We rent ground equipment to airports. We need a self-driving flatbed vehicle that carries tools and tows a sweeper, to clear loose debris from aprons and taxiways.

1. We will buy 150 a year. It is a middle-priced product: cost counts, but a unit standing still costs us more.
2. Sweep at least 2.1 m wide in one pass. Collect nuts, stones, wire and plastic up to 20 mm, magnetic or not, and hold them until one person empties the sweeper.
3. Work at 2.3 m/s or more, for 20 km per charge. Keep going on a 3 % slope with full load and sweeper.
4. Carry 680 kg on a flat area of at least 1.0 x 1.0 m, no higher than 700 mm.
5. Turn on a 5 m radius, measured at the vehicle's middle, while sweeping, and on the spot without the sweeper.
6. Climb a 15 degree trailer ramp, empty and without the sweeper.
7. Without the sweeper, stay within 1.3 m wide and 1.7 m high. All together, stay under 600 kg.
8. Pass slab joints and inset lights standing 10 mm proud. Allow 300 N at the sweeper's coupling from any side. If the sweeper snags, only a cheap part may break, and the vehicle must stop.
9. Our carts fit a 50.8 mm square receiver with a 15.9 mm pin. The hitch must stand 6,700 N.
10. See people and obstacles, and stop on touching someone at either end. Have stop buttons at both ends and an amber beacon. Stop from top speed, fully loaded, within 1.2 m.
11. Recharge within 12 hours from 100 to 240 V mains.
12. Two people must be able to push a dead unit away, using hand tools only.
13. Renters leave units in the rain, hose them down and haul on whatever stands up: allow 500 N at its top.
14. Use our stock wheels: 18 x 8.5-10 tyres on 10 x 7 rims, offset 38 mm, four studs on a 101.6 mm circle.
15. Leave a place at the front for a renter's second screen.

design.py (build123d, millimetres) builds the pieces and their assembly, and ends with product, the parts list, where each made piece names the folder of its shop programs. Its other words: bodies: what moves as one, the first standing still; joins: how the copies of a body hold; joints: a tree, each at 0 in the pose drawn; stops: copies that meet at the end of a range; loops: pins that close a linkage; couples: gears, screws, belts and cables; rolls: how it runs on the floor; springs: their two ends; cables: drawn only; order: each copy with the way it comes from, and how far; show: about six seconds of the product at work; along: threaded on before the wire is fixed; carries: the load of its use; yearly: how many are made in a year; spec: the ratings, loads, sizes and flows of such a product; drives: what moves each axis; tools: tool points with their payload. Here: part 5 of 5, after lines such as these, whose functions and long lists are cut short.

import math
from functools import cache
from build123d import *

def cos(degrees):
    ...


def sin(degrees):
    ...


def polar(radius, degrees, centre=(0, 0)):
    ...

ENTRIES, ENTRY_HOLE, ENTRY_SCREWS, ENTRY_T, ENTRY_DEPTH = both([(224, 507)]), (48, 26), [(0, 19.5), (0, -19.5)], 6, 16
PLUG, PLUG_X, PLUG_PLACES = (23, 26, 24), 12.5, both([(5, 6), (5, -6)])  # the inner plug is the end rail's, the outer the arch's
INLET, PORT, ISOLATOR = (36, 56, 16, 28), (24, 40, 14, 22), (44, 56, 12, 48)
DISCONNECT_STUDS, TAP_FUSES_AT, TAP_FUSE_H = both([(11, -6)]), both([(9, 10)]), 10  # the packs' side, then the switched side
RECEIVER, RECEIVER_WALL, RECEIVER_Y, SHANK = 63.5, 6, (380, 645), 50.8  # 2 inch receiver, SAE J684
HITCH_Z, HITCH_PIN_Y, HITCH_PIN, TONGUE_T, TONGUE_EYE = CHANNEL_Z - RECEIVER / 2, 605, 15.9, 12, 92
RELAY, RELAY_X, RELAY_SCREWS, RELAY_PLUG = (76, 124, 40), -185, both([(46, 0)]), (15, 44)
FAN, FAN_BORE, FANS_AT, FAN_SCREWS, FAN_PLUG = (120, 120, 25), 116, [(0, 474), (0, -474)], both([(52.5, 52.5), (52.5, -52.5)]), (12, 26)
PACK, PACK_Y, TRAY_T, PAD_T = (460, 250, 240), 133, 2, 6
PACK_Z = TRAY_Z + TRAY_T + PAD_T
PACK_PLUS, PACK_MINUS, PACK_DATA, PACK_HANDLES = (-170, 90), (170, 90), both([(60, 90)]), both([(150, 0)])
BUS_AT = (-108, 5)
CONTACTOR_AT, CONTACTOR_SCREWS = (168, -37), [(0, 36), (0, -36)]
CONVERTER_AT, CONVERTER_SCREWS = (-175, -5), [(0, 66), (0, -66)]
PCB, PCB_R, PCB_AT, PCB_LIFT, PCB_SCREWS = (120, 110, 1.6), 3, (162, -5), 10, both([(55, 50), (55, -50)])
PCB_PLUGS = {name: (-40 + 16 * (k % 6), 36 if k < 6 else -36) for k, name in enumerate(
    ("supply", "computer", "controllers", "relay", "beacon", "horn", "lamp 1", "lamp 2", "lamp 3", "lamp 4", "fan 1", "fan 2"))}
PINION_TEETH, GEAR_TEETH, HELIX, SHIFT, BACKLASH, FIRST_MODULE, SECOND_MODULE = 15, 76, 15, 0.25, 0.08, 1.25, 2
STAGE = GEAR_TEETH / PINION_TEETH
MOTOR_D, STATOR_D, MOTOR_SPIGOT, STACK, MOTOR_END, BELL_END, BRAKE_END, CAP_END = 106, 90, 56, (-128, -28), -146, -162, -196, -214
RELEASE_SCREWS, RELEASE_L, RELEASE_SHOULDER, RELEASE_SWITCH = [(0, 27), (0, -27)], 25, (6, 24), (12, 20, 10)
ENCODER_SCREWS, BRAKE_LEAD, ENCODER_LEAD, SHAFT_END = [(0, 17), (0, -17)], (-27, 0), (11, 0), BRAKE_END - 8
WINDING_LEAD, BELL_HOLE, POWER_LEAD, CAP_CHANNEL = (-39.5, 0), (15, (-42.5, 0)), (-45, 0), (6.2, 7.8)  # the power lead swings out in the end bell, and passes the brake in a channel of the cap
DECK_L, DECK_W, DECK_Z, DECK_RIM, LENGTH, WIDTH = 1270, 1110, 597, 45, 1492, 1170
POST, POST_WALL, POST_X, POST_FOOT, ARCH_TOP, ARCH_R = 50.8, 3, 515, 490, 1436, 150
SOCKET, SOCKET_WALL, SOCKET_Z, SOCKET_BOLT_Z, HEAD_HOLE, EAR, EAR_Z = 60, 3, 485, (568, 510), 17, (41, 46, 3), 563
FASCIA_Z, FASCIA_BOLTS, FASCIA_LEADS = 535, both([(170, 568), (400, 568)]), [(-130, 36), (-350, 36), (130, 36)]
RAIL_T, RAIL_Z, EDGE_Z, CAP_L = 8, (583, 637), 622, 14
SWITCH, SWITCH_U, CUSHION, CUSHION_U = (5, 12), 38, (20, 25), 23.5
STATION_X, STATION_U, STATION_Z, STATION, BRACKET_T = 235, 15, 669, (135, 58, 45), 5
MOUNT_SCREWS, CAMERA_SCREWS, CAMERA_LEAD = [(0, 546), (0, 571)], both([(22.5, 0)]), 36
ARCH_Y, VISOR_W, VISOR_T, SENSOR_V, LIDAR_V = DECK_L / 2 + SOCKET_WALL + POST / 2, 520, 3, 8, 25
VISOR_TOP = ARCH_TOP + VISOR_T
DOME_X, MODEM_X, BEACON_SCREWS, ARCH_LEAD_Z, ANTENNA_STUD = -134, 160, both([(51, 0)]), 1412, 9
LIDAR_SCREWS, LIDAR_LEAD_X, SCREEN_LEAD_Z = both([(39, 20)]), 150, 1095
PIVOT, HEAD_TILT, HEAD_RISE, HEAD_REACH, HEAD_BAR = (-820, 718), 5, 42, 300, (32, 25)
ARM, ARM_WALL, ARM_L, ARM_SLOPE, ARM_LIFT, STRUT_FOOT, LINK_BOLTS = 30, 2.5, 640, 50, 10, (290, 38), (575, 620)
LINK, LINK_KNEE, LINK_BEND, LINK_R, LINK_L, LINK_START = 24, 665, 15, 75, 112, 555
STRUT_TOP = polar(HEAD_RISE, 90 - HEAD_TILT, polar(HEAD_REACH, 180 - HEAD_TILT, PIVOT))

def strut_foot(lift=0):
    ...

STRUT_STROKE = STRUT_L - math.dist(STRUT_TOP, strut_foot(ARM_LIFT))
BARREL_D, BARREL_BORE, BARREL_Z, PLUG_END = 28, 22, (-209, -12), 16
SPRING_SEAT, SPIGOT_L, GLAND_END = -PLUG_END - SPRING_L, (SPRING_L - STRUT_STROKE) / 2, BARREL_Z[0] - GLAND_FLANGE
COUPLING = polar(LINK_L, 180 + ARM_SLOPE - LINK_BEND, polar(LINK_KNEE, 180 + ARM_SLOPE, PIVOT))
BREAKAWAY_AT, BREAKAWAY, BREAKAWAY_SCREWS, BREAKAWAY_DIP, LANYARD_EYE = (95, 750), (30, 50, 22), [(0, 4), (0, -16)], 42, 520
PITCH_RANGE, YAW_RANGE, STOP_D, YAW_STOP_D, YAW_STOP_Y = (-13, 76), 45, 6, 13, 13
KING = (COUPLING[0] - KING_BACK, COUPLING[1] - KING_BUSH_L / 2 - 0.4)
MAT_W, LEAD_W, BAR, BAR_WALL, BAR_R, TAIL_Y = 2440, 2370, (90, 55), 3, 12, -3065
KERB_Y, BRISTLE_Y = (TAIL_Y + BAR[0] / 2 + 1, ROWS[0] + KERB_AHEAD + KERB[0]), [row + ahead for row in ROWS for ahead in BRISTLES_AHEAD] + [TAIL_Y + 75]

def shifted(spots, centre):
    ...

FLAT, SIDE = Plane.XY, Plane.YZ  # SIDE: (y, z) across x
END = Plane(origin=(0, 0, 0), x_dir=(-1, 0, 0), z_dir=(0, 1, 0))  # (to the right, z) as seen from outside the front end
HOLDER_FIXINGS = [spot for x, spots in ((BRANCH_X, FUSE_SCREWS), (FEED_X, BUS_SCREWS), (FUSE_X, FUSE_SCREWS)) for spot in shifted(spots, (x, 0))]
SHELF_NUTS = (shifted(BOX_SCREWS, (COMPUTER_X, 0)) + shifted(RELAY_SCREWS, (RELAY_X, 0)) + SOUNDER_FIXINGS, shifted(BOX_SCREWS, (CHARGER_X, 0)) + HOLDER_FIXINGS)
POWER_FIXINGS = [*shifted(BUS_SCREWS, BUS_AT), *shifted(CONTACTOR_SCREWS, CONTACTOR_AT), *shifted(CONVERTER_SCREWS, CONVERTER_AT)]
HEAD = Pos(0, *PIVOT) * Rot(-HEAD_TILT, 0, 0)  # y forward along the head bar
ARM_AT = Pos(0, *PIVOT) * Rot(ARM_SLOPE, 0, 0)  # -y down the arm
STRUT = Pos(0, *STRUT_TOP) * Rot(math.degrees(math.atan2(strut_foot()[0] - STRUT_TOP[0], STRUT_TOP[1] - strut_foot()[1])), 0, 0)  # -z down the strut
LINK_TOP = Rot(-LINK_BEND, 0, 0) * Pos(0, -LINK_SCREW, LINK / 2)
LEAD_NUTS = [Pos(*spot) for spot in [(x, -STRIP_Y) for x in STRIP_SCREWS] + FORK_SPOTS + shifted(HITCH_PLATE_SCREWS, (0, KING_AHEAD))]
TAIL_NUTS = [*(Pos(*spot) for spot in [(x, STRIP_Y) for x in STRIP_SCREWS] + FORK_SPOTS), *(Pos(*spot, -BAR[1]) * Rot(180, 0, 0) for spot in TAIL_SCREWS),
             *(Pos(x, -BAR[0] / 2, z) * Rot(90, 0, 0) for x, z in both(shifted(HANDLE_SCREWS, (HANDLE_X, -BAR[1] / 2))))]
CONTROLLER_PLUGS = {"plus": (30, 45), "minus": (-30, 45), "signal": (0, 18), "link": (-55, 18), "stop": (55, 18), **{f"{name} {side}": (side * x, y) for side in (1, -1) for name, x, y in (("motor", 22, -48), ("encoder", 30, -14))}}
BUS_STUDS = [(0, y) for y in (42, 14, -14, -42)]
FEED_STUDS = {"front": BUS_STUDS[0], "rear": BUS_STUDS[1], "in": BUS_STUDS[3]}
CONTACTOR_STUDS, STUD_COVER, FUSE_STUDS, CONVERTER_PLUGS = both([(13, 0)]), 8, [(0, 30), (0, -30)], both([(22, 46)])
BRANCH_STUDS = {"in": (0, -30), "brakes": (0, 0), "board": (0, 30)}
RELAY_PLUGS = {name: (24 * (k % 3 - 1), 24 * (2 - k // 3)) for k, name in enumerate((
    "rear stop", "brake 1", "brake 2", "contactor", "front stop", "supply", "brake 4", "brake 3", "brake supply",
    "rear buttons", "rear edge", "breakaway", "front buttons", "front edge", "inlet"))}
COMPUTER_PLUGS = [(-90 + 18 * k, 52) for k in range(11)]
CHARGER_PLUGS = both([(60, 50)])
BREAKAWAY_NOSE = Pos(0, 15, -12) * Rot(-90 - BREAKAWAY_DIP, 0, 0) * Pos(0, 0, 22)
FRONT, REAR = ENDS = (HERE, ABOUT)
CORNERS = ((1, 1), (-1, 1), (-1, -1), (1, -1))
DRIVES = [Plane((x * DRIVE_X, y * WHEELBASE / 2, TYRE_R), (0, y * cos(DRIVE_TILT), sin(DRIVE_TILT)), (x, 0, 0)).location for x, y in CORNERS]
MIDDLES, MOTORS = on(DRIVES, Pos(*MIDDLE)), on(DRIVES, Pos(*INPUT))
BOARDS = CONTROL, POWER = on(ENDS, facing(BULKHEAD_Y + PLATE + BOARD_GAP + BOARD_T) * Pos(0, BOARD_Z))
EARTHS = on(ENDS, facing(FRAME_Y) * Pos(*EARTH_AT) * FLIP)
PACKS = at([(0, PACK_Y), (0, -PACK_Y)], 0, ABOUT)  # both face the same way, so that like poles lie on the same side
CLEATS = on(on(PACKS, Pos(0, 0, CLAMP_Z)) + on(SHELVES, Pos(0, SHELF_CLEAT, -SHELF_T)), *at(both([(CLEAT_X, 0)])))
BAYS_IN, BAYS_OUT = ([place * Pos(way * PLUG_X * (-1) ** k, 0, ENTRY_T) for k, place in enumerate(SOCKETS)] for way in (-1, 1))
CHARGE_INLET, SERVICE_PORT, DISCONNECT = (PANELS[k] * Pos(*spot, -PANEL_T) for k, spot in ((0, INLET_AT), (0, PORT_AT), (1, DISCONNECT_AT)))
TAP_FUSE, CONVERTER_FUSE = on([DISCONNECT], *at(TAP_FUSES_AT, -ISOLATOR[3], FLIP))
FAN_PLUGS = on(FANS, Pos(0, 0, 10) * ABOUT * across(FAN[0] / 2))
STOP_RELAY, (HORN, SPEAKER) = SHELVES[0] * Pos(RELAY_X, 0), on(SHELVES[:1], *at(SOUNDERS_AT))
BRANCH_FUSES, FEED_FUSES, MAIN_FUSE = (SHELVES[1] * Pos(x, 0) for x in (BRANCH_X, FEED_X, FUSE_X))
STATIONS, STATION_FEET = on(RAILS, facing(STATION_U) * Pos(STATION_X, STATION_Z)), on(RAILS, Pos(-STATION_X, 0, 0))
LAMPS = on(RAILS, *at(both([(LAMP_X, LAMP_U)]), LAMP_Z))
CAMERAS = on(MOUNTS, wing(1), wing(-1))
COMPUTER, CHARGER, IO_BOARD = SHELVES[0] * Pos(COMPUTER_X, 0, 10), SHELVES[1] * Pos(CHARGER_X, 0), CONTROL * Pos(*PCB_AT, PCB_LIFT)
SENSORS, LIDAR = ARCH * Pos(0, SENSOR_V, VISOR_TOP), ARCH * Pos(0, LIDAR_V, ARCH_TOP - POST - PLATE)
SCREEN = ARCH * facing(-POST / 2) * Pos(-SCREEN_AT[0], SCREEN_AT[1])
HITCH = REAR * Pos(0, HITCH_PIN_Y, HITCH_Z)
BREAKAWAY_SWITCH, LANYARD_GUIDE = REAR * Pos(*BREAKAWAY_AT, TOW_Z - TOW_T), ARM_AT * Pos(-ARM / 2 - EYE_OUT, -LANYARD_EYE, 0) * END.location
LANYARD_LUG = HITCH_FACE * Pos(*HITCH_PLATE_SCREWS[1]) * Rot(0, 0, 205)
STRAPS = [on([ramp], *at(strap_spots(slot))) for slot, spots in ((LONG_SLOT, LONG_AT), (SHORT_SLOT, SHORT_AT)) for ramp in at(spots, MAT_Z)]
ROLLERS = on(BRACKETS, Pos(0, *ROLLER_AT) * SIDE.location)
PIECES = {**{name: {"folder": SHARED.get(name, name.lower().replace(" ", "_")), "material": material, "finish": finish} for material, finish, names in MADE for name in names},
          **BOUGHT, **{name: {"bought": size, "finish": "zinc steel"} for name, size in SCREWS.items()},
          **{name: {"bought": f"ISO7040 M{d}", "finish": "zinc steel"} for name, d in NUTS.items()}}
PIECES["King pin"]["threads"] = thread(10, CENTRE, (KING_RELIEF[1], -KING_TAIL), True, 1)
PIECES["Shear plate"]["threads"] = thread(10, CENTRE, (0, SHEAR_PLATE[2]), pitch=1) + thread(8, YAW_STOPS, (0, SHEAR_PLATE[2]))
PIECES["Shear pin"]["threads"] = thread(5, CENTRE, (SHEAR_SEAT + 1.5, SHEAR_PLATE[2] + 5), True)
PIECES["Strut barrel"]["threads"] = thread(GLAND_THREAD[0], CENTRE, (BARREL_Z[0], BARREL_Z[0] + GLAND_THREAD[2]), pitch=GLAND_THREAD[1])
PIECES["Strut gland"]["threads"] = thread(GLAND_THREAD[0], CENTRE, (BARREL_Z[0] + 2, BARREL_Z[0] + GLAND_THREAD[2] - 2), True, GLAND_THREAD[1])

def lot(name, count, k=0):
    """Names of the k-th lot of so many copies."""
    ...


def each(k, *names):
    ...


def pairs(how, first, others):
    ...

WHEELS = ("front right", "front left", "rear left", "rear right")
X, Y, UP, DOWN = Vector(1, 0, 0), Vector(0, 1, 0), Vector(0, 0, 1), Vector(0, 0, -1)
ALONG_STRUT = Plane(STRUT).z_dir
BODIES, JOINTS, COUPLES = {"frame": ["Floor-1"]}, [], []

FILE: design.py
for k, wheel in enumerate(WHEELS):
    BODIES[f"{wheel} wheel"] = each(k, "Axle", "Axle collar", "Second gear", "Gear key", "Hub key", "Wheel bearing inner", "Axle bearing inner", "Hub", "Hub washer", "Hub nut", "Rim", "Tyre") + lot("Wheel stud", 4, k) + lot("Wheel nut", 4, k)
    BODIES[f"{wheel} middle shaft"] = each(k, "Middle shaft", "First gear", "Middle key", "Middle bearing inner", "Case bearing inner")
    BODIES[f"{wheel} rotor"] = each(k, "Motor shaft", "Rotor", "Motor bearing inner", "Bell bearing inner", "Brake disc", "Brake key", "Encoder magnet")
    JOINTS += [{"name": f"{wheel} {part}", "type": "hinge", "on": "frame", "moves": f"{wheel} {part}", "at": (places[k] * Pos(0, 0, 40)).position, "axis": -X}
               for part, places in (("wheel", DRIVES), ("middle shaft", MIDDLES), ("rotor", MOTORS))]
    COUPLES += [{"follows": f"{wheel} middle shaft", "drive": f"{wheel} wheel", "ratio": -STAGE, "between": each(k, "Middle shaft", "Second gear")},
                {"follows": f"{wheel} rotor", "drive": f"{wheel} middle shaft", "ratio": -STAGE, "between": each(k, "Motor shaft", "First gear")}]
MAT_COUNTS = {"Leading bar": 1, "Trailing bar": 1, "Bar plug": 4, "Hitch plate": 1, "Hitch screw": 4, "Lanyard lug": 1, "Shear plate": 1, "Shear pin": 2, "Shear nut": 2, "King pin": 1, "Yaw stop": 2,
              "Rivet nut": len(LEAD_NUTS + TAIL_NUTS), "Span bush": 4, "Lip strap": sum(map(len, STRAPS)), "Apron binding": 2, "Front hem": 1, "Rear hem": 1, "Fork top": 4,
              "Apron": 1, "Matting": 1, "Mat cover": 1, "Cover hem": 2, "Cover seam": 1, "Side hook tape": 2, "Side loop tape": 2, "Front hook tape": 1, "Front loop tape": 1, "Apron strip": 1, "Cover strip": 1,
              "Strip screw": 16, "Matting screw": 6, "Mat washer": 16, "Bristle strip": len(BRISTLE_Y), "Ramp": 5, "Short ramp": 5, "Cross kerb": 5, "Side kerb": 2, "Edge block": 10, "Edge rivet": 10, "Fork foot": 4, "Fork cheek": 8,
              "Fork screw": 8, "Roller axle": 4, "Roller nut": 4, "Handle": 2, "Handle screw": 4}
BODIES |= {"tow arm": [*each(0, "Tow arm", "Pivot block", "Lanyard eye", "Tow link", "Link bush", "Link screw", "Pivot pin", "Pin clip"), *lot("Arm bush", 2), *lot("Arm lug", 2), *lot("Link bolt", 2), *lot("Link nut", 2)],
           "strut barrel": each(0, "Strut barrel", "Strut plug", "Pivot bush", "Strut gland", "Strut wiper", "Strut spring"), "strut rod": ["Strut rod-1"],
           "swivel": ["Swivel-1", "King bush-1", "Pitch stop-1", "Ring pin-2", "R-clip-2"], "mat": [copy for name, count in MAT_COUNTS.items() for copy in lot(name, count)],
           **{f"mat wheel {k + 1}": each(k, "Mat wheel") for k in range(4)}}
# The king bush lets the leading bar roll 4 degrees, until an end wheel meets the pavement
# The yaw stops keep the leading bar off the rear tyres, which it would meet at 53 degrees. They are reached in a steady turn of 3.9 m radius, so with the mat
# the robot keeps to 4.5 m, and its rear cameras watch the bar; forced against a stop, the pins shear, and the lanyard stops the robot
JOINTS += [
    {"name": "tow arm", "type": "hinge", "on": "frame", "moves": "tow arm", "at": [0, *PIVOT], "axis": -X, "range": [0, ARM_LIFT]},
    {"name": "strut swing", "type": "hinge", "on": "frame", "moves": "strut barrel", "at": [0, *STRUT_TOP], "axis": -X},
    {"name": "strut stroke", "type": "slide", "on": "strut barrel", "moves": "strut rod", "at": (STRUT * Pos(0, 0, BARREL_Z[0])).position, "axis": ALONG_STRUT, "range": [0, STRUT_STROKE]},
    {"name": "coupling pitch", "type": "hinge", "on": "tow arm", "moves": "swivel", "at": [0, *COUPLING], "axis": -X, "range": PITCH_RANGE, "after": {"tow arm": ARM_LIFT}},
    {"name": "coupling yaw", "type": "hinge", "on": "swivel", "moves": "mat", "at": [0, KING[0], COUPLING[1]], "axis": UP, "range": [-YAW_RANGE, YAW_RANGE]},
    *({"name": f"mat wheel {k + 1}", "type": "hinge", "on": "mat", "moves": f"mat wheel {k + 1}", "at": place.position, "axis": -X} for k, place in enumerate(ROLLERS))]

LEAD_RIVET_NUTS, TAIL_RIVET_NUTS = lot("Rivet nut", len(LEAD_NUTS)), lot("Rivet nut", MAT_COUNTS["Rivet nut"])[len(LEAD_NUTS):]
FRAMES, RAMPS, BRUSHES, LIP_STRAPS = each(0, "Front frame", "Rear frame"), lot("Ramp", 5) + lot("Short ramp", 5), lot("Bristle strip", len(BRISTLE_Y)), lot("Lip strap", MAT_COUNTS["Lip strap"])
SHELF_COPIES, CLINCH_NUTS = each(0, "Shelf", "Fuse shelf"), (lot("Shelf nut", len(SHELF_NUTS[0])), lot("Shelf nut", sum(map(len, SHELF_NUTS)))[len(SHELF_NUTS[0]):])

# Welds are MIG fillets
JOINS = [
    *(pair for side in lot("Side plate", 2) for pair in pairs("weld", side, ["Floor-1", *lot("Bulkhead", 2), *FRAMES, *lot("Ledge", 2)])),
    *([f"Cleat-{k + 1}", f"Side plate-{1 + (place.position.X < 0)}", "weld"] for k, place in enumerate(CLEATS)),
    *pairs("weld", "Side plate-1", ["Doubler-1", "Doubler-4"]), *pairs("weld", "Side plate-2", ["Doubler-2", "Doubler-3"]),
    ["Receiver-1", "Hitch channel-2", "weld"], ["Tongue-1", "Drawbar-1", "weld"], *pairs("weld", "Deck-1", lot("Deck rib", 4) + lot("Deck corner", 4)), ["Tow foot-1", "Tow shelf-1", "weld"],
    *pairs("weld", "Arch-1", ["Lidar plate-1", "Screen plate-1", "Post eye-1"]), *pairs("weld", "Visor-1", lot("Visor cheek", 2)), *pairs("crimp", "Arch-1", lot("Visor nut", 4)),
    *pairs("weld", "Head bar-1", lot("Head lug", 2) + lot("Lug pad", 2)), *pairs("weld", "Tow arm-1", ["Pivot block-1", "Lanyard eye-1", *lot("Arm lug", 2)]), ["Strut plug-1", "Strut barrel-1", "weld"],
    *pairs("press", "Swivel-1", ["Pitch stop-1", "King bush-1"]), ["Rail cover-1", "Rail-1", "glue"],
    *pairs("press", "Pivot block-1", lot("Arm bush", 2)), ["Arm clip-1", "Arm pin-1", "snap"], ["Link bush-1", "Tow link-1", "press"], ["Pivot bush-1", "Strut plug-1", "press"], ["Strut wiper-1", "Strut gland-1", "press"],
    *pairs("press", "Leading bar-1", lot("Bar plug", 2)), *pairs("press", "Trailing bar-1", lot("Bar plug", 2, 1)),
    *pairs("sew", "Matting-1", ["Apron-1", *BRUSHES, *RAMPS, *LIP_STRAPS, *lot("Cross kerb", 5), *lot("Side kerb", 2)]), *pairs("sew", "Apron-1", lot("Apron binding", 2)),
    *([strap, ramp, "sew"] for strap, ramp in zip(LIP_STRAPS, (ramp for ramp, straps in zip(RAMPS, STRAPS) for _ in straps))),
    *pairs("sew", "Mat cover-1", [*lot("Cover hem", 2), "Cover seam-1", "Front hem-1", "Rear hem-1", *lot("Side loop tape", 2), "Front loop tape-1"]),
    ["Front hook tape-1", "Cross kerb-1", "sew"], *([*each(k, "Side hook tape", "Side kerb"), "sew"] for k in range(2)),
    *pairs("weld", "Arch-1", lot("Post sleeve", 4)), *pairs("snap", "Arch-1", ["Lidar grommet-1", "Screen grommet-1"]),
    *pairs("glue", "Front panel-1", ["Port filter mat-1", "Filter mat-1"]), *pairs("glue", "Rear panel-1", ["Filter mat-2", "Filter mat-3"]),
    ["Lid seal-1", "Board lid-1", "glue"], *pairs("snap", "Board lid-1", lot("Cable entry", 2)),
    ["Hitch clip-1", "Hitch pin-1", "clamp"], *([*each(k, "R-clip", "Ring pin"), "clamp"] for k in range(2)),
    *pairs("crimp", "Leading bar-1", LEAD_RIVET_NUTS), *pairs("crimp", "Trailing bar-1", TAIL_RIVET_NUTS),
    ["Bag-1", "Deck-1", "rests"]]
for k in range(2):
    JOINS += [*pairs("weld", f"Fascia-{k + 1}", [*lot("Socket", 2, k), *lot("Lamp tab", 2, k), f"Rail-{k + 1}"]), *pairs("weld", f"Rail-{k + 1}", lot("Socket", 2, k)),
              *pairs("weld", "Floor-1", each(k, "Bulkhead", "Hitch channel")), *pairs("weld", f"Hitch channel-{k + 1}", [f"Bulkhead-{k + 1}", FRAMES[k]]),
              *pairs("press", f"Bulkhead-{k + 1}", lot("Standoff", 4, k)), [*each(k, "Bulkhead", "Edge grommet"), "snap"], [f"Ledge-{k + 1}", FRAMES[k], "weld"], [*each(k, "Clamp sponge", "Battery clamp"), "glue"],
              *pairs("glue", f"Battery tray-{k + 1}", lot("Tray buffer", 4, k)), [*each(k, "Pivot lug", "Lug pad"), "weld"],
              [f"Post gusset-{k + 1}", "Deck support-1", "weld"], *pairs("weld", f"Post heel-{k + 1}", each(k, "Post gusset", "Heel packer")),
              *pairs("press", SHELF_COPIES[k], CLINCH_NUTS[k]), *pairs("snap", f"Fascia-{k + 1}", lot("Fascia grommet", len(FASCIA_LEADS), k)), *pairs("glue", f"Rubber edge-{k + 1}", lot("Edge cap", 2, k))]
for k in range(4):
    JOINS += [[*each(k, a, b), "press"] for a, b in (
        ("Second gear", "Axle"), ("Axle collar", "Axle"), ("First gear", "Middle shaft"), ("Rotor", "Motor shaft"), ("Axle seal", "Gear case"), ("Bore cap", "Gear case"), ("Motor seal", "Motor housing"),
        ("Tyre", "Rim"),  # levered over the rim's flange and seated by its air, not pushed on straight
        ("Wheel bearing inner", "Axle"), ("Axle bearing inner", "Axle"), ("Middle bearing inner", "Middle shaft"), ("Case bearing inner", "Middle shaft"),
        ("Motor bearing inner", "Motor shaft"), ("Bell bearing inner", "Motor shaft"),
        ("Wheel bearing outer", "Gear case"), ("Case bearing outer", "Gear case"), ("Motor bearing outer", "Motor housing"))]
    JOINS += [[*each(k, "Stator", "Motor housing"), "glue"], [*each(k, "Encoder magnet", "Motor shaft"), "glue"], *pairs("press", f"Hub-{k + 1}", lot("Wheel stud", 4, k)), *pairs("press", f"Gear case-{k + 1}", lot("Dowel", 2, k)),
              *(pair for plate in each(k, "Fork foot", "Fork top") for pair in pairs("weld", plate, lot("Fork cheek", 2, k))), [*each(k, "Circlip", "Gear case"), "snap"], [*each(k, "Socket ear", "Socket"), "weld"],
              *pairs("press", f"Motor cap-{k + 1}", each(k, "Power seal", "Encoder seal", "Brake seal") + lot("Release seal", 2, k))]


# Order of assembly

def put(copies, way=None, travel=50, **more):
    return {"put": [copies] if isinstance(copies, str) else copies, **({} if way is None else {"from": way, "travel": travel}), **more}


def group(name, way, travel, *steps, **more):
    return [{"group": name, "steps": list(steps)}, put("@" + name, way, travel, **more)]


def from_walls(name, count, sense=1, travel=40):
    """Screws or nuts in the right wall, then in the left."""
    return [put(lot(name, count, k), X * (side * sense), travel) for k, side in enumerate((1, -1))]


def helix_lead(module):
    return math.pi * module * PINION_TEETH / sin(HELIX)


def drive_steps(k):
    out, up = Plane(DRIVES[k]).z_dir, Plane(DRIVES[k]).x_dir

    def one(name, way=None, travel=60):
        return put(each(k, name), way, travel)

    def bearing(name, way, travel):
        return put(each(k, f"{name} bearing outer", f"{name} bearing inner"), way, travel)

    # No press force passes through balls. Motor and wheel bearing go into their housings by the outer ring; their shafts follow, with the inner ring backed
    # through the seal's bore; the axle's collar goes on hot, and the seals come last. The middle shaft's outboard bearing can't pass the second gear, so it
    # too goes in first, and is backed through the bore cap's hole
    motor = [one("Motor housing"), bearing("Motor", -out, 150), one("Stator", -out, 140),
             *group(f"rotor {k + 1}", -out, 200, one("Motor shaft"), one("Rotor", -out, 180), bearing("Bell", -out, 70), one("Brake key", up)), one("Motor seal", out), one("Motor O-ring", out),
             one("End bell", -out, 70), put(lot("Bell screw", 4, k), -out), put(each(k, "Brake", "Brake disc"), -out), put(lot("Brake screw", 3, k), -out),
             put(each(k, "Encoder", "Encoder magnet"), -out), put(lot("Encoder screw", 2, k), -out),
             *group(f"motor cap {k + 1}", -out, 60, one("Motor cap"), put(each(k, "Power seal", "Encoder seal", "Brake seal") + lot("Release seal", 2, k), -out)),
             put(lot("Cap screw", 4, k), -out, 60), put(lot("Release screw", 2, k), -out, 60)]
    drive = [one("Gear case"), put(lot("Dowel", 2, k), -out), bearing("Wheel", -out, 110), one("Circlip", -out, 90), bearing("Case", -out, 70),
             *group(f"axle {k + 1}", -out, 190, one("Axle"), one("Gear key", up), one("Second gear", -out, 80), bearing("Axle", -out, 30)), one("Axle collar", out, 90), one("Axle seal", out, 90),
             *group(f"middle shaft {k + 1}", -out, 90, one("Middle shaft"), one("Middle key", up), one("First gear", -out), bearing("Middle", -out, 30),
                    lead=-helix_lead(SECOND_MODULE), at=MIDDLES[k].position),
             one("Bore cap", out), one("Gear cover", -out), put(lot("Cover screw", 4, k), -out),
             *group(f"motor {k + 1}", -out, 50, *motor, lead=helix_lead(FIRST_MODULE), at=MOTORS[k].position),
             put(lot("Motor screw", 3, k), out, 100), put(each(k, "Breather") + lot("Oil plug", 2, k), out), one("Hub key", up),
             *group(f"hub {k + 1}", out, 70, one("Hub"), put(lot("Wheel stud", 4, k), -out)), one("Hub washer", out), one("Hub nut", out)]
    return [*group(f"drive {k + 1}", out, 240, *drive), put(lot("Drive bolt", 5, k), out, 100)]


def bay_steps(k):
    out = Y * (1 - 2 * k)
    control = [put(lot("Board spacer", 4), out), put("IO board-1", out), put(lot("Board screw", 4), out),
               *group("board lid", out, 50, put("Board lid-1"), put("Lid seal-1", -out), put(lot("Cable entry", 2), out)), put(lot("Lid screw", 4), out)]
    power = [put(["Busbar-1", "Contactor-1", "Converter-1"], out, 80), put(lot("Unit screw", len(POWER_FIXINGS)), out, 70)]
    front = [put(lot("Rubber mount", 4), UP), put(each(0, "Computer", "Stop relay", "Horn", "Speaker"), UP), put(lot("Relay screw", 2) + lot("Sounder screw", 4), UP, 70)]
    fuses = [put(each(0, "Charger", "Branch fuses", "Feed fuses", "Main fuse"), UP), put(lot("Holder screw", len(HOLDER_FIXINGS)), UP)]
    return [put(each(k, "Edge grommet"), out), put(lot("Harness socket", 2, k), out), put(lot("Entry screw", 4, k), out), put(each(k, "Earth stud"), -out, 60),
            *group(f"equipment panel {k + 1}", UP, 300, put(("Control panel-1", "Power panel-1")[k]), put(each(k, "Motor controller"), out), put(lot("Controller screw", 4, k), out), *(control, power)[k]),
            put(lot("Plate screw", 4, k), out)], group(
        f"shelf {k + 1}", UP, 170, put(SHELF_COPIES[k]), put(CLINCH_NUTS[k], DOWN), *(front, fuses)[k], put(lot("Box screw", 4, k), UP, 70))


def rail_steps(k):
    out = Y * (1 - 2 * k)
    looks = [Plane(CAMERAS[2 * k + i]).z_dir for i in range(2)]
    cameras = [step for i, way in enumerate(looks, 2 * k) for step in (put(each(i, "Camera housing"), way, 15), put(each(i, "Stereo camera"), way, 30), put(lot("Camera screw", 2, i), -way, 20),
                                                                       put(each(i, "Camera bezel"), way, 15), put(lot("Bezel screw", 4, i), way, 15))]
    plate = ([put("Upright-1", UP), put(lot("Upright screw", 4), -out)], [*group("tow shelf", UP, 50, put("Tow shelf-1"), put("Tow foot-1", -out)), put(lot("Tow shelf screw", 2), -out)])[k]
    steps = [put(each(k, "Fascia")), put(lot("Socket", 2, k), out, 70), put(lot("Socket ear", 2, k), UP, 60), put(lot("Lamp tab", 2, k), out, 70), put(each(k, "Rail"), out), put(lot("Fascia grommet", len(FASCIA_LEADS), k), UP),
             put(each(k, "Edge carrier"), out), put(lot("Carrier screw", 6, k), out), put(each(k, "Rubber edge"), X, WIDTH), put(each(k, "Switch strip"), X, WIDTH),
             put(f"Edge cap-{2 * k + 1}", X * (1 - 2 * k)), put(f"Edge cap-{2 * k + 2}", X * (2 * k - 1)),
             *(put([f"Lamp-{i + 1}", *lot("Lamp lens", 2, i)], out, 60) for i in (2 * k, 2 * k + 1)), put(lot("Lamp screw", 4, k), DOWN),
             *group(f"cameras {k + 1}", out, 120, put(each(k, "Camera mount")), *cameras), put(lot("Mount screw", 2, k), out), *plate,
             put(each(k, "Station bracket"), UP), put(lot("Bracket screw", 4, k), UP),
             put(each(k, "Button station", "Stop button", "Pause button", "Start button"), out), put(lot("Station screw", 2, k), -out)]
    return [*group(f"end rail {k + 1}", out, 80, *steps), put(lot("Fascia bolt", 4, k), out), put(lot("Fascia nut", 4, k), -out, 14)]


def fitted(name, unit_copy, out, *nut_path):
    """A fitting goes into its end frame from outside, with its gasket, and gets its backnut from inside."""
    return [*group(f"{name.lower()} fitting", out, 70, put(unit_copy), put(f"{name} gasket-1", -out, 60)), put(f"{name} nut-1", path=list(nut_path))]


def hand_pinned(k):
    return [put(each(k, "Ring pin"), X, 60), put(each(k, "R-clip"), Y, 30)]


BAYS = [bay_steps(k) for k in range(2)]
MAT_STEPS = [
    put("Matting-1"), put(BRUSHES, DOWN), put(RAMPS + ["Apron-1"], UP), put(LIP_STRAPS, DOWN), put(lot("Apron binding", 2), UP),
    *group("front kerb", UP, 50, put("Cross kerb-1"), put("Front hook tape-1", UP)), put(lot("Cross kerb", 5)[1:], UP),
    *(step for k, out in enumerate((X, -X)) for step in group(f"side kerb {k + 1}", out, 50, put(each(k, "Side kerb")), put(each(k, "Side hook tape"), UP), put(lot("Edge block", 10)[k::2], out),
                                                              put(lot("Mat washer", 10)[k::2], -out), put(lot("Edge rivet", 10)[k::2], out))),
    *group("trailing bar", UP, 50, put("Trailing bar-1"), put(TAIL_RIVET_NUTS[:12], UP), put(TAIL_RIVET_NUTS[12:18], DOWN), put(TAIL_RIVET_NUTS[18:], -Y)),
    put(lot("Mat washer", 16)[10:], DOWN), put(lot("Matting screw", 6), DOWN),
    *group("mat cover", UP, 50, put("Mat cover-1"), put(["Cover seam-1", "Front hem-1"], UP), put("Rear hem-1", UP), put(lot("Cover hem", 2), UP), put([*lot("Side loop tape", 2), "Front loop tape-1"], DOWN)),
    *group("leading bar", DOWN, 80, put("Leading bar-1"), put(LEAD_RIVET_NUTS, UP)), put(["Apron strip-1", "Cover strip-1"], UP), put(lot("Strip screw", 16), UP),
    *group("hitch plates", UP, 50, put("Hitch plate-1"), put(lot("Shear pin", 2), DOWN), put("Shear plate-1", UP), put(lot("Shear nut", 2) + lot("Yaw stop", 2), UP)),
    put("Lanyard lug-1", UP), put(lot("Hitch screw", 4), UP),
    put(["Bar plug-1", "Bar plug-3"], X), put(["Bar plug-2", "Bar plug-4"], -X),
    *(step for k in range(4) for step in group(f"mat wheel {k + 1}", UP, 100, put(each(k, "Fork foot")), put(f"Fork cheek-{2 * k + 1}", X), put(f"Fork cheek-{2 * k + 2}", -X), put(each(k, "Fork top"), UP),
                                               put(each(k, "Mat wheel", "Span bush"), -Y, 70), put(each(k, "Roller axle"), X, 60), put(each(k, "Roller nut"), -X))),
    put(lot("Fork screw", 8), UP), put(lot("Handle", 2), -Y), put(lot("Handle screw", 4), -Y),
    *group("swivel", UP, 50, put("Swivel-1"), put("King bush-1", UP), put("Pitch stop-1", X)), put("King pin-1", UP, 60)]
VISOR_STEPS = [
    *group("visor", UP, 60, put("Visor-1"), put("Visor cheek-1", X), put("Visor cheek-2", -X), put(["Satellite antenna-1", "Modem antenna-1"], UP), put(lot("Antenna nut", 2), DOWN)),
    put(["Beacon-1", "Beacon lens-1"], UP), put(lot("Beacon screw", 2) + lot("Visor screw", 2), UP)]
ORDER = [
    put("Floor-1"), *(step for k in range(2) for step in group(f"bulkhead {k + 1}", UP, 50, put(each(k, "Bulkhead")), put(lot("Standoff", 4, k), Y * (2 * k - 1)))),
    put("Hitch channel-1", UP, 400), *group("hitch", UP, 400, put("Hitch channel-2"), put("Receiver-1", DOWN, 120)),
    put(FRAMES[0], Y), put(FRAMES[1], -Y), put("Side plate-1", X), put("Side plate-2", -X), put(["Doubler-1", "Doubler-4"], X), put(["Doubler-2", "Doubler-3"], -X),
    put(lot("Cleat", 8) + lot("Ledge", 2), UP, 170),
    *BAYS[0][0], *BAYS[1][0], *(step for k in range(4) for step in drive_steps(k)), *BAYS[0][1], *BAYS[1][1], put(lot("Shelf screw", 8), UP),
    put(lot("Relay plug", len(RELAY_PLUGS)), UP),
    *(step for k in range(2) for step in group(f"battery tray {k + 1}", UP, 400, put(each(k, "Battery tray")), put(lot("Tray buffer", 4, k), UP))),
    put(lot("Tray screw", 4), UP), put(lot("Battery pad", 2), UP, 400), put(lot("Battery", 2), UP, 400),
    *(step for k in range(2) for step in group(f"battery clamp {k + 1}", UP, 140, put(each(k, "Battery clamp")), put(each(k, "Clamp sponge"), DOWN))), put(lot("Clamp screw", 8), UP),
    *group("front deck support", UP, 170, put("Deck support-1"), put(lot("Post gusset", 2), DOWN), put(lot("Post heel", 2), Y), put(lot("Heel packer", 2), Y)),
    put("Deck support-2", UP, 170), put(lot("Shim", 4), UP, 170), *from_walls("Support bolt", 4),
    *(put([f"Support nut-{n}", f"Support nut-{n + 2}"], path=[X * (-19 * x), Y * (24 * y), X * (-90 * x), DOWN * 20, Y * (130 * y)]) for n, (x, y) in zip((1, 6, 5, 2), CORNERS)),
    *fitted("Port", "Service port-1", Y, -Y * 20, X * 70, Y * 100), *fitted("Inlet", "Charge inlet-1", Y, -Y * 25, X * 70, Y * 100), *fitted("Disconnect", "Disconnect-1", -Y, Y * 50), put(["Tap fuse-1", "Converter fuse-1"], Y, 20),
    *group("front panel", Y, 60, put("Front panel-1"), put(["Port filter mat-1", "Filter mat-1"], -Y)), put(lot("Panel screw", 4), Y),
    *group("rear panel", -Y, 60, put("Rear panel-1"), put(["Filter mat-2", "Filter mat-3"], Y)), put(lot("Panel screw", 4, 1), -Y),
    *group("hood", UP, 190, put("Hood-1"), put(lot("Fan cowl", 2), UP), *(put(each(k, "Fan", "Fan plug"), DOWN) for k in range(2)), put(lot("Fan screw", 8), DOWN)), put(lot("Hood screw", 4), UP),
    *(step for k, (side, _) in enumerate(CORNERS) for step in (*group(f"wheel {k + 1}", X * side, 130, put(each(k, "Rim")), put(each(k, "Tyre"), X * side, 230)), put(lot("Wheel nut", 4, k), X * side))),
    *group("deck", UP, 60, put("Deck-1"), put(lot("Deck rib", 4) + lot("Deck corner", 4), DOWN, 60)), put(lot("Deck screw", 8), UP),
    *(put(lot("Deck nut", 4, k), path=[DOWN * 45, Y * (120 - 240 * k)]) for k in range(2)),
    *rail_steps(0), *rail_steps(1), put("Rail cover-1", UP), put(lot("Foot bolt", 2), UP), put(lot("Foot nut", 2), DOWN, 120),
    *group("arch", UP, 160, put("Arch-1"), put("Lidar plate-1", DOWN), put("Screen plate-1", -Y), put("Post eye-1", X), put(lot("Post sleeve", 4), Y, 60),
           put(lot("Visor nut", 4), UP), put("Lidar grommet-1", DOWN), put("Screen grommet-1", X), *VISOR_STEPS, put(["Lidar-1", "Lidar dome-1"], DOWN), put(lot("Lidar screw", 2), DOWN),
           put(["Touchscreen-1", "Screen glass-1"], Y, 70), put(lot("Screen screw", 4), -Y)),
    put(lot("Post bolt", 4), Y, 100), put(lot("Socket bolt", 2), -Y, 100), put(lot("Socket nut", 2), Y, 20),
    put(lot("Harness plug", 2) + lot("Harness plug", 2, 2), Y, 20), put(lot("Harness plug", 2, 1) + lot("Bay cap", 2), -Y, 20),
    *group("drawbar", -Y, 180, put("Drawbar-1"), put("Tongue-1", -Y, 60)), put("Hitch pin-1", X, 90), put("Hitch clip-1", -Y, 30),
    put(["Breakaway switch-1", "Breakaway pin-1"], -Y, 60), put(lot("Breakaway screw", 2), UP),
    # The cheeks are drawn tight on the head bar first, and find their places on the shelf afterwards
    *group("tow head", UP, 110, put("Head bar-1"), put(["Head lug-1", "Lug pad-1"], X), put(["Head lug-2", "Lug pad-2"], -X), put("Pivot lug-1", X), put("Pivot lug-2", -X),
           put(["Head cap screw-1", "Head screw-1"], Plane(HEAD).z_dir), put("Tow cheek-1", X), put("Tow cheek-2", -X), put(lot("Head bolt", 2), X, 70), put(lot("Head nut", 2), -X)),
    put(lot("Cheek bolt", 4), UP), put(lot("Cheek nut", 4), DOWN, 18),
    *group("tow arm", DOWN, 60, put("Tow arm-1"), put("Pivot block-1", Plane(ARM_AT).y_dir), put(["Arm lug-1", "Arm bush-1"], X), put(["Arm lug-2", "Arm bush-2", "Lanyard eye-1"], -X),
           put("Tow link-1", -Plane(ARM_AT).y_dir, 110), put("Link screw-1", Plane(ARM_AT * LINK_TOP).z_dir), put("Link bush-1", X), put(lot("Link bolt", 2), X), put(lot("Link nut", 2), -X)),
    put("Arm pin-1", X, 80), put("Arm clip-1", -X, 30), put("Keeper screw-1", X, 30),
    *group("strut", -Y, 80, put("Strut barrel-1"), put("Strut plug-1", ALONG_STRUT, 70), put("Pivot bush-1", X), put("Strut spring-1", -ALONG_STRUT, 220), put("Strut rod-1", -ALONG_STRUT, 110),
           *group("gland", -ALONG_STRUT, 140, put("Strut gland-1"), put("Strut wiper-1", -ALONG_STRUT))),
    *hand_pinned(0), put("Pivot pin-1", X, 80), put("Pin clip-1", -Y, 30),
    *group("mat", -Y * cos(ARM_SLOPE - LINK_BEND) + DOWN * sin(ARM_SLOPE - LINK_BEND), 80, *MAT_STEPS), *hand_pinned(1), put(["Bag-1", "Bag strap-1", "Bag flap-1"], UP)]


# Cables. Those from end to end lie along the walls, so that the packs lift out between them

BEND = 3.5  # bend radius, in diameters

def cable(d, *runs, finish="black rubber"):
    """Straight from corner to corner and bent round each; a corner's fourth number is a wider radius."""
    corners = [(Vector(*c[:3]), max((BEND * d, *c[3:]))) for run in runs for c in map(tuple, run)]
    ways = [(b - a).normalized() for (a, _), (b, _) in zip(corners, corners[1:])]
    through = [(corners[0][0], ways[0])]
    for (corner, radius), before, after in zip(corners[1:], ways, ways[1:]):
        half = before.get_angle(after) / 2
        if half > 0.1:
            tangent = max(radius * sin(half) / cos(half), 1)
            crown = [(corner + (after - before).normalized() * (radius / cos(half) - radius), (before + after).normalized())] * (half > 20)
            through += [(corner - before * tangent, before), *crown, (corner + after * tangent, after)]
    through.append((corners[-1][0], ways[-1]))
    return {"d": d, "finish": finish, "through": [["frame", *step] for k, step in enumerate(through) if not k or (step[0] - through[k - 1][0]).length > 1.5]}


def start(place, spot, face, straight):
    """A terminal's face and the first corner of the cable that leaves it."""
    return [(place * Pos(*spot, face + out)).position for out in (0, straight)]


def to(run):
    return run[::-1]


def rear(run):
    """A run laid out at the front end, turned to the rear."""
    return [(-c[0], -c[1], *c[2:]) for c in map(tuple, run)]


def pole(pack, plus, beside, straight):
    return start(PACKS[pack], shifted([PACK_PLUS if plus else PACK_MINUS], (0, beside))[0], PACK_Z + PACK[2] + 12, straight)


def pack_data(pack, socket, straight):
    return start(PACKS[pack], PACK_DATA[socket], PACK_Z + PACK[2] + 12, straight)


def bus(stud, beside, straight):
    return start(POWER * Pos(*BUS_AT) * Pos(beside, 0), BUS_STUDS[stud], 30, straight)


def fuse(stud, straight):
    return start(MAIN_FUSE, FUSE_STUDS[stud], 38, straight)


def feed(stud, straight):
    return start(FEED_FUSES, FEED_STUDS[stud], 30, straight)


def disconnect(stud, straight):
    return start(DISCONNECT, DISCONNECT_STUDS[stud], -ISOLATOR[3], -straight)


def inlet(spot, straight):
    return start(CHARGE_INLET, spot, -INLET[3], -straight)


def lug(stud, way, straight):
    """A cable whose lug lies across one of the contactor's studs, under the cover."""
    return [(POWER * Pos(*CONTACTOR_AT) * Pos(*polar(out, way, CONTACTOR_STUDS[stud]), 70)).position for out in (STUD_COVER, STUD_COVER + straight)]


def controller(k, plug, straight):
    return start(BOARDS[k], CONTROLLER_PLUGS[plug], 48, straight)


def converter(plug, beside, straight):
    return start(POWER * Pos(*CONVERTER_AT) * Pos(beside, 0), CONVERTER_PLUGS[plug], 48, straight)


def charger(plug, beside, straight):
    return start(CHARGER * Pos(beside, 0), CHARGER_PLUGS[plug], 66, straight)


def branch(stud, straight):
    return start(BRANCH_FUSES, BRANCH_STUDS[stud], 32, straight)


def earth(k):
    return start(EARTHS[k], (0, 0), 14, 22)


def board(plug, straight):
    return start(IO_BOARD, PCB_PLUGS[plug], PCB[2], straight)


def relay(plug, straight):
    return start(STOP_RELAY, RELAY_PLUGS[plug], RELAY[2] + RELAY_PLUG[1], straight)


def brake(k, straight):
    return start(MOTORS[k], BRAKE_LEAD, BRAKE_END - RELEASE_SWITCH[2], -straight)


def sounder(place, straight):
    return start(place * Pos(0, 0, 14) * Rot(0, 0, 50) * Rot(-90, 0, 0), (0, 0), 35, straight)


def computer(plug, straight):
    return start(COMPUTER, COMPUTER_PLUGS[plug], 62, straight)


def plug(bay, place):
    """Into a harness plug, from outside."""
    return to(start(bay, PLUG_PLACES[place], PLUG[2], 22))


def socket(bay, place):
    """On from the same contacts, inside the body."""
    return start(bay, PLUG_PLACES[place], -ENTRY_T - ENTRY_DEPTH, -22)


def post(side, lane, level):
    """From the crossbar down a post, past its bolts, and in a loop under the socket."""
    x, y = side * (POST_X - 13), ARCH_Y + lane
    return [(x, y, level, 140 * (level == ARCH_LEAD_Z)), (x, y, 466, 28), (side * 330, y - 10, 480 + lane / 2, 36)]


def visor(x, face):
    return [(x, ARCH_Y + SENSOR_V, face), (x, ARCH_Y + SENSOR_V, ARCH_LEAD_Z)]


def lamp(side):
    return start(LAMPS[side < 0], (0, 0), 0, -34)


def camera(side):
    return start(CAMERAS[side < 0], (CAMERA_LEAD, 0), 3, -24) + [(side * 138, 655, 505)]


def through_fascia(hole):
    x, u = FASCIA_LEADS[hole]
    return [(x, DECK_L / 2 + u, z) for z in ((650, 516), (EDGE_Z, 520))[hole % 2]]


def motor_leads(k, side):
    """Power and encoder of one motor, to the controller in its bay."""
    motor = MOTORS[CORNERS.index((side * (1 - 2 * k), 1 - 2 * k))]
    power = start(motor, WINDING_LEAD, STACK[0] - 8, -7) + start(motor, POWER_LEAD, STACK[0] - 28, -94)
    return [cable(9, power, to(controller(k, f"motor {-side}", 45))),
            cable(5, start(motor, ENCODER_LEAD, BRAKE_END - 12, -34), [(ENDS[k] * Pos(side * 28, 460, 362)).position], to(controller(k, f"encoder {-side}", 35)))]


STATION_LEAD = start(STATIONS[0] * Pos(0, 0, 22) * SIDE.location, (0, 0), -STATION[0] / 2 - 14, -23.5) + through_fascia(0)
STRIP_LEAD = [(-WIDTH / 2 + 8, DECK_L / 2 + SOCKET + u, EDGE_Z) for u in (RAIL_T + SWITCH_U - SWITCH[0] / 2, -2.3)] + [(-430, DECK_L / 2 + SOCKET - 2.3, EDGE_Z)] + through_fascia(1)
LIDAR_LEAD = start(LIDAR * SIDE.location, (-14, -18), 58, 26) + [(LIDAR_LEAD_X, ARCH_Y, 1356), (LIDAR_LEAD_X, ARCH_Y, ARCH_LEAD_Z - 4)]
SCREEN_LEAD = start(SCREEN * Pos(0, 0, 19) * Rot(90, 0, 0), (-45, 0), 62, 32) + [(-420, ARCH_Y - 6, 1190, 40), (-425, ARCH_Y, SCREEN_LEAD_Z), (-POST_X - 5, ARCH_Y, SCREEN_LEAD_Z)]
BREAKAWAY_LEAD = start(BREAKAWAY_SWITCH * Pos(0, 0, -BREAKAWAY[2] / 2) * END.location, (0, 0), -BREAKAWAY[1] / 2, -20) + rear(through_fascia(2))
# The lanyard has a bight of slack for the coupling's pitch and yaw; its clip is unhooked when the mat is uncoupled
PULL, GUIDE, LUG = (Plane(place) for place in (BREAKAWAY_SWITCH * BREAKAWAY_NOSE * Pos(0, 0, 14), LANYARD_GUIDE, LANYARD_LUG * Pos(0, -16, 3)))
LANYARD = {"d": 2, "finish": "black rubber", "through": [["frame", PULL.origin, PULL.z_dir], ["tow arm", GUIDE.origin, -GUIDE.z_dir],
                                                         ["tow arm", GUIDE.origin + Vector(-65, -10, -180), Vector(-0.25, -0.8, -0.4)], ["mat", LUG.origin, LUG.y_dir]]}
FRONT_LEFT, FRONT_RIGHT, REAR_RIGHT, REAR_LEFT = BAYS_IN
ARCH_LEFT, ARCH_RIGHT = BAYS_OUT[:2]
# Leads of the end rails and the arch: diameter, the run from the device, and the bay and place in which it is plugged
OUTSIDE = {
    "front buttons": (5, STATION_LEAD, FRONT_LEFT, 1), "front edge": (3, STRIP_LEAD, FRONT_LEFT, 0), "rear buttons": (5, rear(STATION_LEAD), REAR_RIGHT, 1), "rear edge": (3, rear(STRIP_LEAD), REAR_RIGHT, 0),
    "lamp 1": (4, lamp(-1), FRONT_LEFT, 2), "lamp 2": (4, lamp(1), FRONT_RIGHT, 1), "lamp 3": (4, rear(lamp(-1)), REAR_RIGHT, 2), "lamp 4": (4, rear(lamp(1)), REAR_LEFT, 1),
    "front left camera": (4, camera(-1), FRONT_LEFT, 3), "front right camera": (4, camera(1), FRONT_RIGHT, 2),
    "rear right camera": (4, rear(camera(-1)), REAR_RIGHT, 3), "rear left camera": (4, rear(camera(1)), REAR_LEFT, 2),
    "breakaway": (3, BREAKAWAY_LEAD, REAR_LEFT, 0),
    "beacon": (4, visor(0, VISOR_TOP) + post(1, -13, ARCH_LEAD_Z), ARCH_RIGHT, 1), "modem antenna": (4, visor(MODEM_X, VISOR_TOP - ANTENNA_STUD) + post(1, 13, ARCH_LEAD_Z), ARCH_RIGHT, 0),
    "lidar": (6, LIDAR_LEAD + post(1, 0, ARCH_LEAD_Z), ARCH_RIGHT, 3), "screen": (8, SCREEN_LEAD + post(-1, 0, 700), ARCH_LEFT, 2),
    "satellite antenna": (4, visor(DOME_X, VISOR_TOP - ANTENNA_STUD) + post(-1, 13, ARCH_LEAD_Z), ARCH_LEFT, 1)}


def inside(name, *runs):
    """The body's half of a lead from outside."""
    d, _, bay, place = OUTSIDE[name]
    return cable(d, socket(bay, place), *runs)


PLUS, EARTH = "#b02020 rubber", "#7fb52a rubber"

CABLES = [
    *(lead for k in range(2) for side in (1, -1) for lead in motor_leads(k, side)),
    *(cable(d, run, plug(bay, place)) for d, run, bay, place in OUTSIDE.values()),
    LANYARD,
    cable(11, pole(0, True, 7, 41), to(pole(1, True, -7, 41)), finish=PLUS),  # packs in parallel, plus
    cable(11, pole(0, False, 7, 41), to(pole(1, False, -7, 41))),  # packs in parallel, minus
    cable(4, controller(1, "link", 20), [(-55, -360, 480)], to(pack_data(1, 0, 61))),  # CAN to the rear pack
    cable(4, pack_data(1, 1, 30), to(pack_data(0, 1, 30))),  # CAN to the front pack
    cable(9, bus(1, 0, 52), to(controller(1, "minus", 34))),  # rear controller, minus
    cable(11, pole(1, True, 7, 48), to(fuse(1, 40)), finish=PLUS),  # packs to fuse
    cable(11, fuse(0, 6), [(106, -438, 544)], to(disconnect(0, 29)), finish=PLUS),  # fuse to disconnect
    cable(11, disconnect(1, 15), to(lug(0, 90, 48)), finish=PLUS),  # disconnect to contactor
    cable(11, lug(1, 180, 31), [(94, -383, 398)], to(feed("in", 86)), finish=PLUS),  # contactor to feed fuses
    cable(11, pole(1, False, 7, 52), [(-136, -302, 463)], to(bus(3, 0, 76))),  # packs to minus busbar
    cable(9, feed("rear", 59), to(controller(1, "plus", 14)), finish=PLUS),  # rear controller, plus
    cable(9, feed("front", 48), [(-236, -289, 501), (-236, 280, 501)], to(controller(0, "plus", 54)), finish=PLUS),  # front controller, plus
    cable(9, bus(0, 0, 66), [(-236, -280, 470), (-236, 283, 470)], to(controller(0, "minus", 48))),  # front controller, minus
    cable(8, inlet((0, 0), 5), [(-236, 285, 486), (-236, -280, 486)], to(charger(1, 0, 29))),  # mains to charger
    cable(6, start(TAP_FUSE, (0, 0), TAP_FUSE_H, 33), [(105, -440, 457)], to(charger(0, 4, 29)), finish=PLUS),  # charger, plus
    cable(6, charger(0, -4, 31), [(-64, -370, 469)], to(bus(2, 3.5, 19))),  # charger, minus
    cable(4, inlet((-10, 8), 17), to(earth(0)), finish=EARTH),  # inlet's earth
    cable(4, start(CHARGER, (20, 52), 60, 6), [(-86, -409, 466)], to(earth(1)), finish=EARTH),  # charger's earth
    cable(4, start(CONVERTER_FUSE, (0, 0), TAP_FUSE_H, 11), [(8, -396, 418)], to(converter(0, 3, 13)), finish=PLUS),  # converter, plus
    cable(4, bus(2, -3.5, 11), to(converter(0, -3, 24))),  # converter, minus
    cable(7, converter(1, 0, 19), [(-129, -394, 454)], to(branch("in", 30))),  # 24 V to the branch fuses
    cable(7, branch("board", 27), [(-239, -282, 478), (-239, 282, 478), (-171, 351, 433)], to(board("supply", 84))),  # 24 V to the IO board
    cable(5, branch("brakes", 28), [(234, -280, 499), (234, 284, 499)], to(relay("brake supply", 19))),  # the brakes' supply
    cable(6, board("computer", 72), [(-97, 384, 432)], to(computer(6, 44))),  # computer's supply and CAN
    cable(5, board("controllers", 51), [(-128, 371, 387)], to(controller(0, "signal", 18))),  # controllers' supply and CAN
    cable(5, controller(0, "link", 29), [(235, 280, 473), (235, -283, 473)], to(controller(1, "signal", 27))),  # link between the controllers
    cable(5, board("relay", 53), [(1, 391, 480)], to(relay("supply", 21))),  # stop relay's supply, and its signals: stopped, start, pause, plugged in
    cable(4, relay("contactor", 16), [(238, 294, 485), (238, -290, 485)], to(start(POWER * Pos(*CONTACTOR_AT, 22) * Rot(-90, 0, 0), (0, 0), 29, 6))),  # contactor's coil
    cable(5, relay("front stop", 35), [(48, 373, 447)], to(controller(0, "stop", 18))),  # safe torque off and brake request, front
    cable(5, relay("rear stop", 21), [(234, 281, 488), (234, -281, 488)], to(controller(1, "stop", 29))),  # safe torque off and brake request, rear
    cable(4, brake(0, 34), [(78, 377, 372)], to(relay("brake 1", 42))),  # front right brake
    cable(4, brake(1, 20), [(73, 376, 373)], to(relay("brake 2", 49))),  # front left brake
    cable(4, brake(2, 18), [(94, -404, 348), (234, -292, 463), (234, 281, 463)], to(relay("brake 3", 18))),  # rear left brake
    cable(4, brake(3, 33), [(89, -371, 375), (234, -284, 494), (234, 330, 494)], to(relay("brake 4", 15))),  # rear right brake
    cable(4, inlet((-10, -8), 16), to(relay("inlet", 18))),  # inlet's plug-present contact
    inside("front buttons", [(-69, 521, 500)], to(relay("front buttons", 19))),
    inside("front edge", [(-14, 486, 497)], to(relay("front edge", 12))),
    inside("rear buttons", [(234, -282, 505), (234, 287, 505)], to(relay("rear buttons", 18))),
    inside("rear edge", [(238, -326, 507), (238, 334, 507)], to(relay("rear edge", 18))),
    inside("breakaway", [(55, -404, 486), (240, -292, 466), (240, 300, 466)], to(relay("breakaway", 37))),
    inside("beacon", [(-95, 413, 454)], to(board("beacon", 46))),
    cable(4, sounder(HORN, 21), to(board("horn", 45))),  # horn
    inside("lamp 1", [(-144, 394, 405)], to(board("lamp 1", 46))),
    inside("lamp 2", [(65, 400, 490)], to(board("lamp 2", 54))),
    inside("lamp 3", [(239, -331, 477), (239, 281, 477), (-27, 349, 425)], to(board("lamp 3", 53))),
    inside("lamp 4", [(-241, -282, 465), (-241, 338, 465)], to(board("lamp 4", 54))),
    cable(3, start(FAN_PLUGS[0], (0, 0), FAN_PLUG[1], 6), [(-129, 447, 500)], to(board("fan 1", 46))),  # front fan
    cable(3, start(FAN_PLUGS[1], (0, 0), FAN_PLUG[1], 10), [(-244, -296, 483), (-244, 280, 483), (-247, 337, 425)], to(board("fan 2", 49))),  # rear fan
    inside("modem antenna", [(216, 526, 518)], to(computer(0, 16))),
    inside("lidar", to(computer(1, 21))),
    inside("front right camera", to(computer(2, 14))),
    inside("rear right camera", [(239, -283, 470), (239, 282, 470)], to(computer(3, 17))),
    inside("rear left camera", [(218, -305, 477), (234, -283, 480), (234, 280, 480)], to(computer(4, 32))),
    cable(4, sounder(SPEAKER, 8), [(-91, 436, 460)], to(computer(5, 19))),  # speaker
    cable(5, start(SERVICE_PORT, (0, 0), -PORT[3], -13), [(-199, 527, 418)], to(computer(7, 26))),  # service port
    inside("front left camera", to(computer(8, 15))),
    inside("screen", to(computer(9, 29))),
    inside("satellite antenna", to(computer(10, 30))),
]

product = {
    "name": "Rover with FOD sweeping mat",
    "yearly": 150,
    "pieces": PIECES,
    "bodies": BODIES,
    "joins": JOINS,
    "joints": JOINTS,
    "couples": COUPLES,
    "loops": [{"between": ["strut rod", "tow arm"], "at": [0, *strut_foot()], "axis": X}],
    "stops": [{"joint": "tow arm", "at": lift, "between": ["Strut rod-1", stop]} for lift, stop in ((0, "Strut gland-1"), (ARM_LIFT, "Strut plug-1"))]
             + [{"joint": "coupling pitch", "at": PITCH_RANGE[0], "between": ["Tow link-1", "Pitch stop-1"]}]
             + [{"joint": "coupling yaw", "at": swing, "between": [f"Yaw stop-{k + 1}", "Swivel-1"]} for k, swing in enumerate((YAW_RANGE, -YAW_RANGE))],
    "springs": [{"copy": "Strut spring-1", "from": ["strut barrel", (STRUT * Pos(0, 0, -PLUG_END)).position], "to": ["strut rod", (STRUT * Pos(0, 0, SPRING_SEAT)).position]}],
    "drives": [{"joint": f"{wheel} wheel", "by": each(k, "Stator", "Rotor"), "rated": 75, "peak": 381, "speed": 648, "brake": True} for k, wheel in enumerate(WHEELS)],
    "rolls": {"along": Y, "wheels": [[f"{wheel} wheel", f"Tyre-{k + 1}"] for k, wheel in enumerate(WHEELS)] + [[f"mat wheel {k}", f"Mat wheel-{k}"] for k in (3, 4)]},
    "tools": [{"on": "Deck-1", "at": [0, 0, DECK_Z], "payload_kg": 680}],
    "carries": [{"on": ["Deck-1"], "newtons": 6670}],
    # Mains: inlet to charger, 6 A at 240 V and 13 A at 100 V, in 3 x 1.5 mm2. Inlet and charger each have an earth lead to a stud in the body.
    # 51.2 V: two packs in parallel, 185 A peak, in 35 mm2 through the 200 A fuse, the disconnect and the contactor to the feed fuses; through 100 A each,
    #   93 A peak in 16 mm2 to each dual controller, and back over the minus busbar. The charger (58 V 20 A) has a 30 A tap fuse on the packs' side of the
    #   disconnect, so it charges with the robot switched off, and then feeds nothing else. The converter (9 A) has a 15 A fuse on the switched side.
    # 24 V: converter, 15 A, to the branch fuses. 5 A guard the brakes' own supply (4 x 0.75 A) to the stop relay. 10 A guard the IO board (6.9 A) and its outlet
    #   for the computer with screen, lidar and cameras (3.7 A). Self-resetting fuses on the board guard the stop relay (0.2 A), the controllers' logic (0.5 A),
    #   and the switched outlets: four lamps and two fans (0.25 A each), beacon (0.4 A) and horn (0.5 A). All fuses that can blow lie just behind the rear panel.
    # 3.3 V: on the IO board, 0.5 A. 5 V: from the controllers to the encoders, and from the computer's USB to the cameras.
    # Each motor (20 A rated, 100 A peak, 3 x 4 mm2 and thermistor) and encoder has its own cable to its channel of the controller in its bay.
    # Each brake has a four-core lead, for coil and release switch, straight to the stop relay. Two of the relay's contacts lie in series with the coils; they close
    #   only while it is reset and the controllers ask for it. It resets only when all four switches report a closed brake, so a forgotten release screw
    #   keeps contactor and drives off.
    # Both stop buttons, both safety edges and the breakaway switch go to the stop relay, which cuts the brakes' supply, drops the contactor and sets both
    #   controllers to safe torque off. The inlet's plug-present contact does the same while the mains cord is in. Start and pause buttons go to the relay's plain
    #   inputs; it signals stopped, start, pause and plugged in to four inputs of the IO board, and on pause the computer brings the robot to a controlled halt.
    # Every lead of the arch and the end rails ends in a harness plug, and goes on from its socket.
    # Cameras (USB), lidar (Ethernet, 24 V), screen (video, touch, 24 V), both antennas (coax), speaker and service port go to the computer.
    # CAN runs from the computer over the IO board to the front and the rear controller, and on to both packs, which report charge, temperature and alarms.
    "cables": CABLES,
    "order": ORDER,
    "show": [{"move": {"roll": 900}, "seconds": 1.5},
             {"move": {"roll": 1300, "tow arm": 8, "coupling pitch": -10}, "seconds": 0.8},
             {"move": {"roll": 1700, "tow arm": 0, "coupling pitch": 0}, "seconds": 0.8},
             {"move": {"roll": 2300, "coupling yaw": 22}, "seconds": 1.1},
             {"move": {"roll": 2900, "coupling yaw": -22}, "seconds": 1.3},
             {"move": {"roll": 3300, "coupling yaw": 0}, "seconds": 0.9}],
    "spec": {"grams": 540000, "size": [MAT_W, None, 1524], "volts": 51.2, "watts": 9400,
             "loads": [{"on": "Tongue-1", "newtons": 6700, "way": -Y, "at": (HITCH * Pos(0, TONGUE_EYE, 4 - SHANK / 2 + TONGUE_T)).position},
                       {"on": "Tow link-1", "newtons": 300, "way": X, "at": [0, *COUPLING]}]},
}
